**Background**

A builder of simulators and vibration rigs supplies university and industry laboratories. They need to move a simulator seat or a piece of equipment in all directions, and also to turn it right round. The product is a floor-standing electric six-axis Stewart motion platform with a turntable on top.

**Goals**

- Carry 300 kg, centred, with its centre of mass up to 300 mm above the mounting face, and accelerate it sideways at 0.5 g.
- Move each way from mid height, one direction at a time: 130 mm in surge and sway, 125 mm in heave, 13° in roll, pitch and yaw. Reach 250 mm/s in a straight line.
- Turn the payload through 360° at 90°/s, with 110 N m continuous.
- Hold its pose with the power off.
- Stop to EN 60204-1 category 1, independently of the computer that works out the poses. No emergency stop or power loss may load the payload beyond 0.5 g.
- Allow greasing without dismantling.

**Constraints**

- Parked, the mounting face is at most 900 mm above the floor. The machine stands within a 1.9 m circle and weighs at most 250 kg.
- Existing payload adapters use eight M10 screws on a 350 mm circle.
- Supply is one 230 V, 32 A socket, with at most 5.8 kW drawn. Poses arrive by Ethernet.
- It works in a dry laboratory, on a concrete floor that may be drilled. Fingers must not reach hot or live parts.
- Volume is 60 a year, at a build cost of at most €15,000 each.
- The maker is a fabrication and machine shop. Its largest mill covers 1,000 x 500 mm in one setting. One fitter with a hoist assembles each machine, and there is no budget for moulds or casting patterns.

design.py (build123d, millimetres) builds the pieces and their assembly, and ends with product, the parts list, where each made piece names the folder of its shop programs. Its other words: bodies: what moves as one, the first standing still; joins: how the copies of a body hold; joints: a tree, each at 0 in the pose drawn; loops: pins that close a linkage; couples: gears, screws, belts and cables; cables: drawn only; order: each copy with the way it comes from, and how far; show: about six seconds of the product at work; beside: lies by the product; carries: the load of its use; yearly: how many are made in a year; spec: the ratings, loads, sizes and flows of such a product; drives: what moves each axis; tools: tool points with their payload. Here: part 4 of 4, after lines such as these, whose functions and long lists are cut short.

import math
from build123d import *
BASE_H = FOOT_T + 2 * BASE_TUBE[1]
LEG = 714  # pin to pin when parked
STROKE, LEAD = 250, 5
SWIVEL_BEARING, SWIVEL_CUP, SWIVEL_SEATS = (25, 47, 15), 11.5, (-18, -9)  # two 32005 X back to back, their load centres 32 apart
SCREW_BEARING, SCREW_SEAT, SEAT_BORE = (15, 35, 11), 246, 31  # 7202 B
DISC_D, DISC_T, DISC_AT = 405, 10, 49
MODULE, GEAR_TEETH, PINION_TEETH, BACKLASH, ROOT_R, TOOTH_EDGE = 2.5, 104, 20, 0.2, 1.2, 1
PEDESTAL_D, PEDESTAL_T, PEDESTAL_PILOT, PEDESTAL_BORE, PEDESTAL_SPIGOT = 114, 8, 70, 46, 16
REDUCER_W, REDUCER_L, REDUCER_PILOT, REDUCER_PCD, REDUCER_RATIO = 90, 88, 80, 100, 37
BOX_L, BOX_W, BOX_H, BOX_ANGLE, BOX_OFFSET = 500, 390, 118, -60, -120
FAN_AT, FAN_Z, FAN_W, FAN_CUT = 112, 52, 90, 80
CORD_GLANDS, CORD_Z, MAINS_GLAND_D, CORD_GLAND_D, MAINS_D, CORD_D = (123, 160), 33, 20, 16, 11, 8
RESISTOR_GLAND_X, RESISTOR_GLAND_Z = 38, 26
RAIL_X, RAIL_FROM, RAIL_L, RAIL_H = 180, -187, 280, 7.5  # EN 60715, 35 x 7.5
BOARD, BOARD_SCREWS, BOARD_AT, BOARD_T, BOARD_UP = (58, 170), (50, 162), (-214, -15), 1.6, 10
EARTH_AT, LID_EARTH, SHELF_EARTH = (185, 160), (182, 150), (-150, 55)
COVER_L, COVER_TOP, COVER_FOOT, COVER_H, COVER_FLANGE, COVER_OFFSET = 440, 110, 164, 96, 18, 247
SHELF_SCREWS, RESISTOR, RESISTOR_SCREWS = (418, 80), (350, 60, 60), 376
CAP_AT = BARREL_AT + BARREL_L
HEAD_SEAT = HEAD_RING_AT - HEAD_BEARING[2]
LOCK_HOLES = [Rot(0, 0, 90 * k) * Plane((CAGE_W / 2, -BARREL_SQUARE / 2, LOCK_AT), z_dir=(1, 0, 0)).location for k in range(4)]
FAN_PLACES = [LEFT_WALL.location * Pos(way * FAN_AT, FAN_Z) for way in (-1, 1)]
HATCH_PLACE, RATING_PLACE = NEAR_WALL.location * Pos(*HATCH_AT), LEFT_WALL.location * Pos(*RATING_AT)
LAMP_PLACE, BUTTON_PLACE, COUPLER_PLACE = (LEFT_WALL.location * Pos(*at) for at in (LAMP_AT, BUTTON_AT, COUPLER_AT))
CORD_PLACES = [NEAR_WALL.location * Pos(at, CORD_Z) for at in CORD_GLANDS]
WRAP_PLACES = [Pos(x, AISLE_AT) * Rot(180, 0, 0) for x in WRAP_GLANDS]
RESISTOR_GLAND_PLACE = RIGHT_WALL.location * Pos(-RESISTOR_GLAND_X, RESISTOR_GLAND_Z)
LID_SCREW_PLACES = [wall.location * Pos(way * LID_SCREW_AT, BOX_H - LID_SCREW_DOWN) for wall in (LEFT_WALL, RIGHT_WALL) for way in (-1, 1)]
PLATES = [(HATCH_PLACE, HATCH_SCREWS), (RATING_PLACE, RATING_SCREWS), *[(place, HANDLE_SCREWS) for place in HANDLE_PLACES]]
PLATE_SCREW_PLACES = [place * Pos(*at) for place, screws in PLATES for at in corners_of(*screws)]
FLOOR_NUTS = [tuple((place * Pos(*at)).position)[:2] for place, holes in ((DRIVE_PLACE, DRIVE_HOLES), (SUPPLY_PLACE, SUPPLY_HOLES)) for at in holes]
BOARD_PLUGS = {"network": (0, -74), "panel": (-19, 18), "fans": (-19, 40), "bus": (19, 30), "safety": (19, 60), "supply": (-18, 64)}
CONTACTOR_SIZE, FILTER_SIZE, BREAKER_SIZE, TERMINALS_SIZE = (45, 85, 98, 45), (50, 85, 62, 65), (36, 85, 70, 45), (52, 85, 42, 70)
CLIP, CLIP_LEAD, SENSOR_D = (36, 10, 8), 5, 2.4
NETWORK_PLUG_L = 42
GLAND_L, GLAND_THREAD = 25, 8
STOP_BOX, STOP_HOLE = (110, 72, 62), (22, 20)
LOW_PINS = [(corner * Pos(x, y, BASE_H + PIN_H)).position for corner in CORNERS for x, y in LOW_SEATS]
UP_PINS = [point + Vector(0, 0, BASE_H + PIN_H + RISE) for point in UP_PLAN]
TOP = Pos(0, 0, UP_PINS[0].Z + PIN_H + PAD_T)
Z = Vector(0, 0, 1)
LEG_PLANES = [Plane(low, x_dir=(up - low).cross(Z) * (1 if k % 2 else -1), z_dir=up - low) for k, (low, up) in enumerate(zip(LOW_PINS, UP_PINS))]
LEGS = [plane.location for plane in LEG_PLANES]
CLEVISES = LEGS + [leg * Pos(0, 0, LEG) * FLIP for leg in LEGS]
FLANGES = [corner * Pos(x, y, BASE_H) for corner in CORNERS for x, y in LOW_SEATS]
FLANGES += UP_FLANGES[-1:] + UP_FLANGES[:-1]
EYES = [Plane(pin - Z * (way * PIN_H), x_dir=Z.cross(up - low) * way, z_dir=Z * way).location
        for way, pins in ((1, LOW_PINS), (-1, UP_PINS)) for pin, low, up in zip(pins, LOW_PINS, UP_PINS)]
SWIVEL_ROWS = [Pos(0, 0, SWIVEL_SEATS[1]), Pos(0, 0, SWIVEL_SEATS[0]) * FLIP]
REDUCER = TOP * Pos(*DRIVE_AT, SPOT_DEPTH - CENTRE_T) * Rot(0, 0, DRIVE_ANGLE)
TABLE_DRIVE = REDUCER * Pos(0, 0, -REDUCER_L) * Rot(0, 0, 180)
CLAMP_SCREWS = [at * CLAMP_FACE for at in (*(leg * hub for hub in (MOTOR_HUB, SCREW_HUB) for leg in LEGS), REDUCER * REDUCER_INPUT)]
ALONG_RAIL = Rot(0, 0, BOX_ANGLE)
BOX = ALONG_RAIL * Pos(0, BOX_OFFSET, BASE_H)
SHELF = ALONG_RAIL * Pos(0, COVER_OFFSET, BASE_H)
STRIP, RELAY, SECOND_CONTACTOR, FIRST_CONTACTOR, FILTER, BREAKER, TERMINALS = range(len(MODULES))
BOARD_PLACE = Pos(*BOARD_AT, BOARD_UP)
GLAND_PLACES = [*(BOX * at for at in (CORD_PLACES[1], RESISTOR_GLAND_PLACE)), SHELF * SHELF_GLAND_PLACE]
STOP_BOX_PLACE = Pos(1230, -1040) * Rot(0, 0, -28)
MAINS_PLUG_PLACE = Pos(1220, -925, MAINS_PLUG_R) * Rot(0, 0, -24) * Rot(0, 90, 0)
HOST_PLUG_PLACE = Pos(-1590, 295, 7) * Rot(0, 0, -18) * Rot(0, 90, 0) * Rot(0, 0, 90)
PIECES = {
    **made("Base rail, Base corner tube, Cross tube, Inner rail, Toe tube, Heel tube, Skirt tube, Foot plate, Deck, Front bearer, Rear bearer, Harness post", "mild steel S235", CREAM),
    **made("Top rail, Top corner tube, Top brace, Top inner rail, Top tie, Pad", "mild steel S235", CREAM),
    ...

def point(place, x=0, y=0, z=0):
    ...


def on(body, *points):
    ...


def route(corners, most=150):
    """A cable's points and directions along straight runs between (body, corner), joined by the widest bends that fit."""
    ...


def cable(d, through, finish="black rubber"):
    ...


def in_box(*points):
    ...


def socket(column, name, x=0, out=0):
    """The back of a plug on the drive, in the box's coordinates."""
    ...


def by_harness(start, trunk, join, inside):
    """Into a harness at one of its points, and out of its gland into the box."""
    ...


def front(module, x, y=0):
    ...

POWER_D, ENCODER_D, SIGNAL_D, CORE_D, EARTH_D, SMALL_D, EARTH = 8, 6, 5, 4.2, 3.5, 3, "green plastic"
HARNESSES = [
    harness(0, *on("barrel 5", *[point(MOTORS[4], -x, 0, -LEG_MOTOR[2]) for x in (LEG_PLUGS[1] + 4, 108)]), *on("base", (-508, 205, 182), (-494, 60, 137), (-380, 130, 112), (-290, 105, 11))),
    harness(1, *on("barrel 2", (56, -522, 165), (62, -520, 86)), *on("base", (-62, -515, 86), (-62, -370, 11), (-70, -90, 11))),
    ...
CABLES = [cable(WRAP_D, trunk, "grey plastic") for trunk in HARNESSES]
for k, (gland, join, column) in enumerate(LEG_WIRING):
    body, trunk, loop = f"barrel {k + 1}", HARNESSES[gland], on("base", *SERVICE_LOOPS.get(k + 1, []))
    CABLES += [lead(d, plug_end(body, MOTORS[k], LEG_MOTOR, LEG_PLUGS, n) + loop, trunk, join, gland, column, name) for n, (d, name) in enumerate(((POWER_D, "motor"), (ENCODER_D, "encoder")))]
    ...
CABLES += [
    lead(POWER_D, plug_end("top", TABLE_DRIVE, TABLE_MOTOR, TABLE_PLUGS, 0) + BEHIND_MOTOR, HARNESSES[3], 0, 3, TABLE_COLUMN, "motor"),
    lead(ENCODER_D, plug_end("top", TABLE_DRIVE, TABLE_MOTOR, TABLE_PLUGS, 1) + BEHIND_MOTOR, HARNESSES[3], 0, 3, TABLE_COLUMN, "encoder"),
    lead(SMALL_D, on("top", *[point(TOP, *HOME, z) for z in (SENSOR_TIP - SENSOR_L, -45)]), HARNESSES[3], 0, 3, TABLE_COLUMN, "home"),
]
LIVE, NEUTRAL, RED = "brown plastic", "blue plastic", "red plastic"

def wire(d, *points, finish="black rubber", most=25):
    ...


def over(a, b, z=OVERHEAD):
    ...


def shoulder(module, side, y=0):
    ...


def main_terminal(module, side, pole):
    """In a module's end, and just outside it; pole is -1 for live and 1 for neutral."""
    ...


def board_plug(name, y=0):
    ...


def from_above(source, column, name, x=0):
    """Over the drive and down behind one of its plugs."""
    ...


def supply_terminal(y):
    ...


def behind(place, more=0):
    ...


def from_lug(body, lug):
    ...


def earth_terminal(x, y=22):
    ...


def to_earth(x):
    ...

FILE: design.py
for pole, colour in ((-1, LIVE), (1, NEUTRAL)):
    CABLES += [wire(CORE_D, *main_terminal(a, side, pole), *main_terminal(b, side, pole)[::-1], finish=colour)
               for a, b, side in ((TERMINALS, BREAKER, -1), (BREAKER, FILTER, 1), (FILTER, FIRST_CONTACTOR, -1), (FIRST_CONTACTOR, SECOND_CONTACTOR, 1))]
    start, (x, y, z) = main_terminal(SECOND_CONTACTOR, -1, pole)
    before = socket(8, "mains", 6 * pole, 20)
    CABLES.append(wire(CORE_D, start, (x, y, z), (x, y, 85 - 3 * pole), (x, before[1], 85 - 3 * pole), before, socket(8, "mains", 6 * pole), finish=colour))

NETWORK_IN = tuple(point(BOARD_PLACE, *BOARD_PLUGS["network"], BOARD_T + 7))
FROM_RESISTOR = on("base", *[point(ALONG_RAIL, x, y, BASE_H + RESISTOR_GLAND_Z) for x, y in (
    (-RESISTOR[0] / 2, COVER_OFFSET), (-275, COVER_OFFSET), (-275, 128), (RESISTOR_GLAND_X, 128), (RESISTOR_GLAND_X, BOX_OFFSET + 170))])
CABLES += [
    wire(SIGNAL_D, *over(shoulder(FILTER, -1), front(TERMINALS, -28, -4), 95)),  # to the fuse terminal
    wire(SIGNAL_D, *over(front(TERMINALS, 28, -4), supply_terminal(35))),
    wire(4, *over(supply_terminal(-35), board_plug("supply"), 60), finish=RED),
    wire(4, *over(supply_terminal(-8), socket(0, "logic", 0, 34), socket(0, "logic")[2])[:3], socket(0, "logic"), finish=RED),
    wire(4, *over(supply_terminal(-22), front(RELAY, -50)), finish=RED),
    wire(4, *from_above(front(RELAY, -43), 0, "brakes"), finish=RED),
    *[wire(SMALL_D, *from_above(front(RELAY, -30, way * 4), 8, "torque off", way * 5), finish=RED) for way in (-1, 1)],
    wire(SMALL_D, *from_above(front(RELAY, -50, 7), 7, "safe stop"), finish=RED),  # the instant contact, and the monitor's answer
    wire(SMALL_D, *over(front(STRIP, 0, 5), front(RELAY, 8, 6)), finish=RED),  # both ends of the limit switches' chain
    *[wire(SMALL_D, *over(front(RELAY, x), shoulder(module, -1, 12)), finish=RED) for module, x in ((FIRST_CONTACTOR, -10), (SECOND_CONTACTOR, -18))],  # coils
    *[wire(SMALL_D, *over(a, b), finish=RED) for a, b in (  # the loop through both mirror contacts
        (front(RELAY, 20), shoulder(FIRST_CONTACTOR, 1, 12)), (shoulder(FIRST_CONTACTOR, 1, -12), shoulder(SECOND_CONTACTOR, 1, 12)), (shoulder(SECOND_CONTACTOR, 1, -12), front(RELAY, 30)))],
    wire(SMALL_D, *over(front(RELAY, -37), board_plug("safety")), finish="grey plastic"),
    wire(SIGNAL_D, *from_above(board_plug("bus"), 0, "bus"), finish="grey plastic"),
    *[wire(SENSOR_D, top := tuple(point(fan, 30, FAN_CUT / 2 - 0.15, -18)), (*top[:2], z), (-190, top[1], z), (*board_plug("fans", y)[:2], z), board_plug("fans", y), most=10)
      for fan, y, z in zip(FAN_PLACES, (-2.5, 2.5), (104, 108))],
    *[wire(SMALL_D, behind(place), behind(place, 30), (*board_plug("panel", y)[:2], 45), board_plug("panel", y)) for place, y in ((LAMP_PLACE, 2.5), (BUTTON_PLACE, -2.5))],
    wire(SIGNAL_D, behind(COUPLER_PLACE), behind(COUPLER_PLACE, 16), (NETWORK_IN[0], NETWORK_IN[1] - 30, NETWORK_IN[2]), NETWORK_IN, finish="blue plastic"),
    wire(CORE_D, *from_above(earth_terminal(-28, 15), 8, "mains"), finish=EARTH),
    wire(CORE_D, *over(shoulder(FILTER, 1), earth_terminal(-10, 15), 90), finish=EARTH),
    wire(SMALL_D, *over(supply_terminal(22), earth_terminal(-28)), finish=EARTH),
    cable(CORE_D, route(from_lug("base", 0) + in_box(*over((EARTH_AT[0], EARTH_AT[1] - 34, 0), earth_terminal(10, 15), 70)[1:]), 25), EARTH),
    cable(SMALL_D, route(from_lug("base", 1) + on("base", *[point(SHELF, x, y, RESISTOR_GLAND_Z) for x, y in ((-186, 6), (-COVER_L / 2 + GLAND_THREAD, 2))]), 25), EARTH),
    cable(EARTH_D, route(from_lug("base", 2) + in_box((160, 110, 90), (175, 165, 75), (215, 140, 80), (*earth_terminal(28)[:2], 80), earth_terminal(28)), 25), EARTH),
    cable(EARTH_D, by_harness(from_lug("base", 3) + in_box((-150, 225, -60)), HARNESSES[3], len(HARNESSES[3]) - 1, to_earth(10)), EARTH),
    cable(EARTH_D, by_harness(from_lug("top", 4), HARNESSES[3], 0, to_earth(-10)), EARTH),
    cable(CORD_D, route(FROM_RESISTOR + in_box(socket(8, "resistor", 0, 20), socket(8, "resistor")), 26)),
    cable(SMALL_D, route(FROM_RESISTOR + in_box(*over((RESISTOR_GLAND_X, 170, 0), front(RELAY, 42))[1:]), 15)),  # the thermal cut-out
    cable(MAINS_D, route([*in_box((RAIL_X, front(TERMINALS, 0)[1] + TERMINALS_SIZE[0] / 2, CORD_Z), (RAIL_X, CORD_GLANDS[0], CORD_Z), (BOX_L / 2 - 12, CORD_GLANDS[0], CORD_Z), (BOX_L / 2 + 110, CORD_GLANDS[0], CORD_Z)), *on(
        "base", (130, -460, 122), (320, -550, 116), (560, -720, 62), (860, -768, 5), point(MAINS_PLUG_PLACE, z=-90), point(MAINS_PLUG_PLACE))], 500)),
    cable(CORD_D, route([*in_box(*[(*front(RELAY, 51, y)[:2], front(RELAY, 0)[2] + CORD_D / 2) for y in (0, 250)], (212, CORD_GLANDS[1], 95), (212, CORD_GLANDS[1], CORD_Z), (BOX_L / 2 + 90, CORD_GLANDS[1], CORD_Z)), *on(
        "base", (110, -495, 126), (305, -582, 117), (545, -722, 62), (800, -845, 4), point(STOP_BOX_PLACE, -130, 0, 20), point(STOP_BOX_PLACE, -STOP_BOX[0] / 2, 0, 20))], 500)),
    cable(6, route(on("base", *[point(BOX * COUPLER_PLACE, z=NETWORK_PLUG_L - 4 + out) for out in (0, 28)], (-480, -32, 112), (-515, 25, 30), (-655, 80, 3), (-900, 105, 3), (-1220, 178, 3),
                      *[point(HOST_PLUG_PLACE, z=NETWORK_PLUG_L + out) for out in (80, 0)]), 500), "#2b6fd6 plastic"),
]


def copies(piece, k=1, each=1):
    """The names of the k-th set of copies of a piece."""
    return [f"{piece}-{n}" for n in range((k - 1) * each + 1, k * each + 1)]


def sets(k, *pieces):
    return [name for piece in pieces for name in (copies(piece, k) if isinstance(piece, str) else copies(piece[0], k, piece[1]))]


def put(names, way=Z, travel=80):
    return {"put": names, "from": [round(v, 6) for v in Vector(way)], "travel": travel}


def group(name, first, *steps):
    return {"group": name, "steps": [{"put": first}, *steps]}


def axis_of(place, x=0, y=0, z=0):
    return point(place, x, y, z) - point(place)


BODIES, JOINTS, LOOPS, COUPLES, DRIVES, JOINS = {"base": []}, [], [], [], [], []


def joint(name, parent, child, at, axis, kind="hinge", **more):
    JOINTS.append({"name": name, "type": kind, "on": parent, "moves": child, "at": list(at), "axis": list(axis), **more})


def joined(how, *pairs):
    JOINS.extend([a, b, how] for a, b in pairs)


# Frames: MIG seams all round, ground flush on top; coated once they are welded and bored, before anything is fitted.
# Under the top inner rails the centre plate's seams run lengthwise only, and are ground out at the tips of its arms.
for k in (1, 2, 3):
    before, after = (k + 1) % 3 + 1, k % 3 + 1
    joined("weld", *[(f"{piece}-{k}", f"Base rail-{n}") for piece in ("Base corner tube", "Cross tube", "Deck") for n in (k, before)])
    joined("weld", *[(f"Cross tube-{k}", f"Inner rail-{n}") for n in (k, before)], (f"Deck-{k}", f"Cross tube-{k}"), (f"Deck-{k}", f"Base corner tube-{k}"))
    joined("weld", *[(name, f"Foot plate-{k}") for name in sets(k, "Toe tube", "Heel tube", ("Skirt tube", 2))], (f"Toe tube-{k}", f"Base corner tube-{k}"))
    joined("weld", *[(skirt, other) for skirt, n in zip(copies("Skirt tube", k, 2), (k, before)) for other in (f"Toe tube-{k}", f"Heel tube-{k}", f"Base rail-{n}")])
    joined("weld", *[(f"{piece}-{k}", f"Top rail-{n}") for piece in ("Top corner tube", "Top brace", "Pad") for n in (k, after)])
    joined("weld", *[(f"{piece}-{k}", f"Top inner rail-{n}") for piece in ("Top brace", "Top tie") for n in (k, after)])
    joined("weld", *[(f"Pad-{k}", name) for name in sets(k, "Top brace", "Top corner tube")], *[("Centre plate-1", name) for name in sets(k, "Top inner rail", "Top tie")])
joined("weld", ("Harness post-1", "Cross tube-2"), ("Weld plate-1", "Harness post-1"))
joined("weld", ("Gear guard-1", "Centre plate-1"), ("Front bearer-1", "Inner rail-1"), ("Front bearer-1", "Inner rail-3"), ("Rear bearer-1", "Inner rail-2"), ("Rear bearer-1", "Inner rail-3"))
# Every thread in the legs, the joints and the turntable gets medium threadlocker, unless a nylon-insert nut, a tab washer or a set screw locks it;
joined("press", *[(name, f"Eye-{j}") for j in range(1, 13) for name in (*sets(j, "Needle bearing", ("Thrust washer", 2)), f"Swivel bearing inner-{2 * j - 1}")])
joined("press", *[(name, f"Joint flange-{j}") for j in range(1, 13) for name in sets(j, ("Swivel bearing outer", 2), "Hub cap")])
joined("press", *[(f"Pin-{j}", clevis) for j, clevis in enumerate(sets(1, ("Lower clevis", 6), ("Upper clevis", 6)), 1)])  # with a screw press

FLANGE_PARTS = ("Joint flange", ("Flange screw", 6), ("Swivel bearing outer", 2), "Hub cap")
EYE_PARTS = ("Eye", ("Swivel bearing inner", 2), "Cone spacer", "Lock washer", "Eye locknut", "Shank plug", "Needle bearing", ("Thrust washer", 2), ("Grease nipple", 2))
PIN_PARTS = ("Pin", "Keeper", ("Keeper screw", 2))
SWING, WIDE_SWING, UPPER_SWING = [-30, 30], [-45, 45], [-45, 42]  # the most that any mix of strokes asks, rounded up; these joints have no stops of their own
# Lean limit. In line with the top frame's normal, a leg's twist and its upper swivel would be one axis. The controller plans no pose near that;
# apart from it, the drive's safety monitor adds up the strokes as -1, 3, 2, -2, -2, 3, counted round from each leg by way of its neighbour on the base,
# and stops the platform when a sum passes 1,200 mm. No leg then leans less than 16 degrees, or 13 once it stands; the rated poses reach 1,154.
BODIES["top"] = [
    *sets(1, *[(piece, 3) for piece in ("Top rail", "Top corner tube", "Top brace", "Top inner rail", "Top tie", "Pad")], "Centre plate", "Gear guard", "Pedestal", "Pedestal nipple", "Roller bearing inner",
          ("Pedestal screw", 10), "Reducer", ("Reducer screw", 4), "Turntable motor", "Home sensor", ("Sensor nut", 2), "Top earth screw", "Harness clamp", ("Hanger screw", 2)), "Earth lug-5",
    *sets(7, ("Motor screw", 4), ("Motor case screw", 8)), *[name for j in range(7, 13) for name in sets(j, *FLANGE_PARTS)]]

for k, (plane, low, up) in enumerate(zip(LEG_PLANES, LOW_PINS, UP_PINS), 1):
    BODIES[f"lower eye {k}"] = sets(k, *EYE_PARTS)
    BODIES[f"barrel {k}"] = sets(
        k, *PIN_PARTS, "Lower clevis", "End plate", ("Clevis screw", 4), ("Tie rod", 4), ("Tie rod nut", 4), "Leg motor", ("Motor screw", 4), ("Motor case screw", 8), "Motor plate", "Barrel plate", ("Barrel screw", 4),
        ("Lock screw", 4), "Bearing housing", ("Screw bearing outer", 2), "Bearing ring", "Lower buffer", "Barrel", ("Limit switch", 2), "Breather", "Grease plug", "Lead clip", "Clip screw", "Front cap", "Bush", "Wiper", ("Cap screw", 4))
    BODIES[f"screw {k}"] = sets(k, "Leg rotor", "Motor hub", "Spider", "Screw hub", "Ball screw", ("Screw bearing inner", 2), "Locknut", "Tip guide", "Tip screw", "Shaft key", "Clamp screw") + sets(k + 6, "Clamp screw")
    BODIES[f"rod {k}"] = sets(k, "Ball nut", ("Piston screw", 6), "Piston", "Guide band", ("Guide key", 4), ("Magnet", 2), "Push rod", "Upper buffer", "Rod head", "Head bearing outer") + sets(k + 6, "Bearing ring")
    BODIES[f"clevis {k}"] = sets(k, "Swivel stud", "Head bearing inner", "Upper clevis", "Clevis set screw") + sets(k + 6, "Locknut", *PIN_PARTS)
    BODIES[f"upper eye {k}"] = sets(k + 6, *EYE_PARTS)
    joint(f"lower swivel {k}", "base", f"lower eye {k}", low, Z, range=WIDE_SWING)
    joint(f"lower pin {k}", f"lower eye {k}", f"barrel {k}", low, plane.x_dir, range=SWING)
    joint(f"leg {k}", f"barrel {k}", f"rod {k}", point(LEGS[k - 1], z=CAP_AT), plane.z_dir, "slide", range=[0, STROKE])
    joint(f"screw {k}", f"barrel {k}", f"screw {k}", point(LEGS[k - 1], z=SCREW_SEAT), plane.z_dir)
    joint(f"twist {k}", f"rod {k}", f"clevis {k}", point(LEGS[k - 1], z=HEAD_SEAT), plane.z_dir)
    joint(f"upper pin {k}", f"clevis {k}", f"upper eye {k}", up, plane.x_dir * (1 if k % 2 else -1), range=UPPER_SWING)
    if k == 1:
        joint("upper swivel 1", "upper eye 1", "top", up, Z)
    else:
        LOOPS += [{"between": [f"upper eye {k}", "top"], "at": list(point(FLANGES[k + 5] * row, z=SWIVEL_CUP / 2)), "axis": list(Z)} for row in SWIVEL_ROWS]
    COUPLES.append({"follows": f"screw {k}", "drive": f"leg {k}", "ratio": -360 / LEAD, "between": sets(k, "Ball screw", "Ball nut"), "unit": True})
    DRIVES.append({"joint": f"leg {k}", "by": sets(k, "Leg motor", "Leg rotor"), "rated": 2700, "peak": 8000, "speed": 250, "brake": True})  # 2.39 N m, 5 mm lead, 90 %
    joined("press", *[(name, f"Piston-{k}") for name in sets(k, "Guide band", ("Guide key", 4))], sets(k, "Bush", "Front cap"), sets(k, "Wiper", "Front cap"))  # the barrel keeps the keys in
    joined("press", sets(k, "Spider", "Motor hub"), sets(k, "Spider", "Screw hub"))  # plugged in, its teeth preloaded between the jaws
    joined("press", sets(k, "Head bearing inner", "Swivel stud"), *[(name, f"Ball screw-{k}") for name in copies("Screw bearing inner", k, 2)])  # the screw is bought with its journal ground to m5
    joined("press", sets(k, "Head bearing outer", "Rod head"), *[(name, f"Bearing housing-{k}") for name in copies("Screw bearing outer", k, 2)])
    joined("press", sets(k, "Shaft key", "Ball screw"))
    joined("glue", *[(name, f"Piston-{k}") for name in copies("Magnet", k, 2)])
    joined("clamp", sets(k, "Motor hub", "Leg rotor"), sets(k, "Screw hub", "Ball screw"), *[(name, f"Barrel-{k}") for name in copies("Limit switch", k, 2)])
    joined("press", sets(k, "Lower buffer", "Bearing housing"), sets(k, "Upper buffer", "Piston"))

GEAR_RATIO = GEAR_TEETH / PINION_TEETH
BODIES["turntable"] = sets(1, "Roller bearing outer", "Ring gear", ("Gear screw", 10), ("Dowel", 2), "Disc", ("Disc screw", 8))
BODIES["pinion"] = sets(1, "Reducer output", "Pinion", "Pinion washer", "Pinion screw")
BODIES["turntable rotor"] = sets(1, "Turntable rotor", "Reducer input") + ["Clamp screw-13"]
joint("turntable", "top", "turntable", point(TOP, z=PEDESTAL_T), Z, range=[-180, 180])
joint("pinion", "top", "pinion", point(REDUCER), Z)
joint("turntable rotor", "top", "turntable rotor", point(TABLE_DRIVE), Z)
COUPLES += [
    {"follows": "pinion", "drive": "turntable", "ratio": -GEAR_RATIO, "between": ["Pinion-1", "Ring gear-1"]},
    {"follows": "turntable rotor", "drive": "pinion", "ratio": -REDUCER_RATIO, "between": ["Reducer input-1", "Reducer output-1"], "unit": True}]
DRIVES.append({"joint": "turntable", "by": ["Turntable motor-1", "Turntable rotor-1"], "rated": 110, "peak": 330, "speed": 90, "brake": True})  # 192:1, 2,890 rpm; the drive limits the torque to what the teeth bear, and the brake gives less
RAIL_MODULES = sets(1, "Breaker", "Mains filter", ("Contactor", 2), "Safety relay", "Limit terminal", "Terminal block")
joined("clamp", ("Reducer input-1", "Turntable rotor-1"))
joined("press", *[(name, "Ring gear-1") for name in copies("Dowel", 1, 2)])  # m6 in H7; the disc keeps them in
FLOOR_PARTS, SHELF_PARTS = sets(1, ("Standoff", 6), ("Rail stud", 2), "Earth stud", ("Floor nut", len(FLOOR_NUTS))), copies("Shelf nut", 1, 6) + ["Earth stud-2"]
CLINCHED = {"Box tray-1": FLOOR_PARTS + copies("Wall nut", 1, len(LID_SCREW_PLACES + PLATE_SCREW_PLACES)), "Resistor shelf-1": SHELF_PARTS, "Box lid-1": ["Lid stud-1"]}
joined("press", *[(name, sheet) for sheet, names in CLINCHED.items() for name in names])  # clinched into the bare sheet, before it is coated
joined("stake", *[(f"Rivet nut-{n}", "Front bearer-1" if n in (1, 4, 5, 8) else "Rear bearer-1") for n in range(1, 10)])  # upset with a pulling tool
joined("press", ("Network plug-1", "Network coupler-1"))  # its latch holds it
joined("snap", *[(name, "Box tray-1") for name in copies("Filter fan", 1, 2)], *[(name, "DIN rail-1") for name in RAIL_MODULES])


def joint_unit(j):
    x, y, z = axis_of(EYES[j - 1], x=1), axis_of(EYES[j - 1], y=1), axis_of(EYES[j - 1], z=1)
    cups, cones, washers, nipples = (copies(piece, j, 2) for piece in ("Swivel bearing outer", "Swivel bearing inner", "Thrust washer", "Grease nipple"))
    return group(
        f"joint {j}", sets(j, "Joint flange"), put(cups[:1], z, 25), put(cups[1:], -z, 25),
        group(f"eye {j}", sets(j, "Eye"), put(sets(j, "Needle bearing"), x, 30), put(washers[:1], x, 12), put(washers[1:], -x, 12),
              put(nipples[:1], y, 10), put(nipples[1:], -y, 10), put(sets(j, "Shank plug"), -z, 12), put(cones[:1], -z, 55)),
        put([f"@eye {j}"], z, 60), put(sets(j, "Cone spacer"), -z, 40), put(cones[1:], -z, 30), *[put(sets(j, piece), -z, 20) for piece in ("Lock washer", "Eye locknut", "Hub cap")])


def joints_on_frame(numbers, way):
    return [*(step for j in numbers for step in (joint_unit(j), put([f"@joint {j}"], way, 55))), put([name for j in numbers for name in copies("Flange screw", j, 6)], way, 30)]


def pinned(j):
    out = axis_of(CLEVISES[j - 1], x=1)
    return [put(sets(j, "Pin"), out, 65), put(sets(j, "Keeper"), axis_of(CLEVISES[j - 1], z=1), 6), put(copies("Keeper screw", j, 2), out, 15)]


def clamped(n):
    return put(sets(n, "Clamp screw"), axis_of(CLAMP_SCREWS[n - 1], z=1), 60)


def leg_unit(k):
    x, y, z = LEG_PLANES[k - 1].x_dir, LEG_PLANES[k - 1].y_dir, LEG_PLANES[k - 1].z_dir
    step = lambda way, travel, *pieces: put(sets(k, *pieces), way, travel)
    rows = zip(copies("Screw bearing outer", k, 2), copies("Screw bearing inner", k, 2))
    return group(
        f"leg {k}", sets(k, "Ball screw", "Ball nut"), step(-x, 10, "Shaft key"),
        group(f"piston {k}", sets(k, "Piston"), step(z, 30, ("Magnet", 2)), *[put([name], way, 15) for name, way in zip(copies("Guide key", k, 4), (x, y, -x, -y))],
              step(-z, 20, "Guide band"), step(z, 30, "Upper buffer")),
        put([f"@piston {k}"], z, 330), step(-z, 30, ("Piston screw", 6)),
        group(f"thrust unit {k}", sets(k, "Bearing housing"), step(z, 100, "Barrel plate"), *[put(list(row), z, 40) for row in rows], step(z, 20, "Bearing ring"), step(z, 25, "Lower buffer")),
        put([f"@thrust unit {k}"], -z, 80), step(-z, 80, "Locknut"), step(-z, 70, "Screw hub"), clamped(k + 6), step(z, 20, "Tip guide"), step(z, 20, "Tip screw"), step(z, 300, "Push rod"),
        step(z, 450, "Barrel"), step(-z, 35, ("Barrel screw", 4)), *[put([name], axis_of(LEGS[k - 1] * hole, z=1), 25) for name, hole in zip(copies("Lock screw", k, 4), LOCK_HOLES)],
        step(z, 320, ("Limit switch", 2)), step(-x, 10, "Breather", "Grease plug"),
        group(f"cap {k}", sets(k, "Front cap"), step(-z, 35, "Bush"), step(z, 15, "Wiper")), put([f"@cap {k}"], z, 50), step(z, 25, ("Cap screw", 4)),
        group(f"head {k}", sets(k, "Rod head"), step(z, 35, "Head bearing outer", "Head bearing inner"), put(sets(k + 6, "Bearing ring"), z, 15), step(z, 40, "Swivel stud"), put(sets(k + 6, "Locknut"), -z, 30)),
        put([f"@head {k}"], z, 25), step(z, 20, "Upper clevis"), step(y, 25, "Clevis set screw"),
        group(f"motor {k}", sets(k, "Leg motor", "Leg rotor"), step(-z, 40, ("Motor case screw", 8)), step(z, 45, "Motor plate"), step(-z, 110, ("Motor screw", 4)), step(z, 30, "Motor hub"), clamped(k), step(z, 20, "Spider")),
        put([f"@motor {k}"], -z, 50), step(-z, 140, ("Tie rod", 4)), step(-x, 10, "Lead clip"), step(-x, 20, "Clip screw"),
        group(f"foot {k}", sets(k, "End plate"), step(-z, 10, "Lower clevis"), step(z, 25, ("Clevis screw", 4))), put([f"@foot {k}"], -z, 25), step(-z, 20, ("Tie rod nut", 4)))


def through_wall(name, place, nut, travel=40):
    out = axis_of(BOX * place, z=1)
    return [put([name], out, travel), put([nut], -out, 30)]


def harness_clamped(k, screw, way):
    return [put(sets(k, "Harness clamp"), way, 20), put(copies(screw, 1, 2), way, 40)]


three = lambda *pieces: [put(copies(piece, 1, 3)) for piece in pieces]
out_of_box = lambda place: axis_of(BOX * place, z=1)
ORDER = [
    {"put": ["Foot plate-1"]}, put(["Foot plate-2", "Foot plate-3"]), *three("Heel tube", "Toe tube"), put(copies("Skirt tube", 1, 6)),
    *three("Base rail", "Base corner tube", "Cross tube", "Deck", "Inner rail"), put(["Front bearer-1", "Rear bearer-1", "Harness post-1"]), put(["Weld plate-1"]), put(copies("Rivet nut", 1, 9), Z, 15),
    put(["Earth lug-4"], Z, 10), put(["Base earth screw-1"], Z, 20), *harness_clamped(2, "Harness screw", Z),
    *joints_on_frame(range(1, 7), Z),
    group("box", ["Box tray-1"], put(FLOOR_PARTS, -Z, 25),
          *[put([f"Wall nut-{n}"], -out_of_box(place), 10) for n, place in enumerate(LID_SCREW_PLACES + PLATE_SCREW_PLACES, 1)],
          *[step for n, place in enumerate(WRAP_PLACES, 1) for step in through_wall(f"Harness gland-{n}", place, f"Harness gland nut-{n}")]),
    put(["@box"], Z, 60), group("shelf", ["Resistor shelf-1"], put(SHELF_PARTS, -Z, 25)), put(["@shelf"]), put(copies("Bearer screw", 1, 8), Z, 130),
    put(["Earth lug-2"], Z, 20), put(["Earth nut-2"], Z, 20), put(["Cord gland-3"], axis_of(GLAND_PLACES[2], z=1), 15), put(["Panel nut-5"], axis_of(GLAND_PLACES[2], z=-1), 10),
    put(["Controller board-1"], Z, 120), put(copies("Board screw", 1, 6), Z, 120),
    put(["Earth lug-1"], Z, 120), put(["Earth nut-1"], Z, 120), put(["Power supply-1", "DIN rail-1"], Z, 120), put(sets(1, ("Supply screw", 2), ("Rail nut", 2)), Z, 120),
    *through_wall("Lamp-1", LAMP_PLACE, "Panel nut-1"), *through_wall("Start button-1", BUTTON_PLACE, "Panel nut-2"), *through_wall("Network coupler-1", COUPLER_PLACE, "Coupler nut-1"),
    *through_wall("Mains gland-1", CORD_PLACES[0], "Mains gland nut-1", 15),
    *[step for n, place in enumerate((CORD_PLACES[1], RESISTOR_GLAND_PLACE), 1) for step in through_wall(f"Cord gland-{n}", place, f"Panel nut-{n + 2}", 15)],
    put(["Servo drive-1"], Z, 120), put(copies("Drive screw", 1, 4), Z, 120), put(RAIL_MODULES, Z, 120),
    put(sets(1, ("Filter fan", 2), "Rating plate"), out_of_box(RATING_PLACE), 35), put(sets(1, "Handle", "Hatch"), out_of_box(HATCH_PLACE), 25), put(["Handle-2"], -out_of_box(HATCH_PLACE), 25),
    *[put(copies("Plate screw", n, 4), out_of_box(place), 15) for n, (place, _) in enumerate(PLATES, 1)],
    group("lid", ["Box lid-1"], put(["Lid stud-1"], Z, 20), put(["Earth lug-3"], -Z, 20), put(["Earth nut-3"], -Z, 20)),
    put(["@lid"]), put(copies("Lid screw", 1, 2), out_of_box(RATING_PLACE), 15), put(copies("Lid screw", 2, 2), -out_of_box(RATING_PLACE), 15),
    put(["Braking resistor-1"]), put(copies("Resistor screw", 1, 2)), put(["Resistor cover-1"]), put(copies("Cover screw", 1, 4), Z, 120),
    *[step for k in range(1, 7) for step in (leg_unit(k), put([f"@leg {k}"], LEG_PLANES[k - 1].z_dir, 60), *pinned(k))],
    group("top", ["Centre plate-1"], *three("Top inner rail", "Top tie", "Top brace", "Top rail", "Top corner tube"), put(copies("Pad", 1, 3), -Z), put(["Gear guard-1"]), *joints_on_frame(range(7, 13), -Z),
          put(["Pedestal-1"]), put(["Pedestal nipple-1"], -Z, 10), put(sets(1, "Reducer", "Reducer output", "Reducer input"), -Z), put(copies("Reducer screw", 1, 4)),
          put(["Home sensor-1"], -Z), put(["Sensor nut-1"], -Z), put(["Sensor nut-2"]), put(["Earth lug-5"], -Z, 10), put(["Top earth screw-1"], -Z, 20), *harness_clamped(1, "Hanger screw", -Z),
          group("gear", ["Ring gear-1"], put(sets(1, "Roller bearing inner", "Roller bearing outer"), -Z), put(copies("Gear screw", 1, 10), -Z), put(copies("Dowel", 1, 2))),
          put(["@gear"]), put(copies("Pedestal screw", 1, 10)), put(["Pinion-1"]), put(["Pinion washer-1"]), put(["Pinion screw-1"]),
          put(sets(1, "Turntable motor", "Turntable rotor"), -Z), put(sets(7, ("Motor case screw", 8), ("Motor screw", 4)), -Z, 120), clamped(13),
          put(["Disc-1"]), put(copies("Disc screw", 1, 8))),
    put(["@top"], Z, 260), *[step for j in range(7, 13) for step in pinned(j)],  # the top hangs on a hoist, and the legs are pinned to it one by one
    put(["Network plug-1"], out_of_box(COUPLER_PLACE), 20), put(sets(1, "Stop box", "Stop button", "Reset button")), put(["Mains plug-1", "Network plug-2"]),
]

MID_HEIGHT = 160  # heave at half the stroke
PAYLOAD_UP = 300  # the payload's centre over the disc, at most


def pose(seconds, turntable=0, surge=0, sway=0, heave=MID_HEIGHT, roll=0, pitch=0, yaw=0):
    """The leg strokes that give the top frame this pose."""
    move = Pos(surge, sway, heave) * TOP * Rot(roll, pitch, yaw) * TOP.inverse()
    strokes = {f"leg {k}": round((point(move, *up) - low).length - LEG, 1) for k, (low, up) in enumerate(zip(LOW_PINS, UP_PINS), 1)}
    return {"move": {**strokes, "turntable": turntable}, "seconds": seconds}


product = {
    "name": "Six-axis Stewart motion platform with turntable",
    "yearly": 60,
    "pieces": PIECES,
    "bodies": BODIES,
    "joins": JOINS,
    "joints": JOINTS,
    "loops": LOOPS,
    "couples": COUPLES,
    "drives": DRIVES,
    "tools": [{"on": "Disc-1", "at": list(point(TOP, z=DISC_AT + DISC_T)), "payload_kg": 300}],
    "carries": [{"on": ["Disc-1"], "newtons": 3000}],
    "cables": CABLES,
    "beside": ["Stop box-1", "Stop button-1", "Reset button-1", "Mains plug-1", "Network plug-2"],  # on the floor at their cords' ends
    "order": ORDER,
    "show": [pose(1), pose(1, 60, pitch=15), pose(1, 120, roll=15), pose(1, 180, yaw=16), pose(1.2, 90, surge=140), pose(1.2, 0, heave=300), pose(1.4, -90, heave=0)],
    "spec": {
        "size": [None, None, 786], "grams": 195000, "volts": 230, "watts": 5800,
        "loads": [{"on": "Disc-1", "newtons": 1500, "way": [1, 0, 0], "at": list(point(TOP, z=DISC_AT + DISC_T + PAYLOAD_UP))}],  # the payload at 0.5 g
    },
}
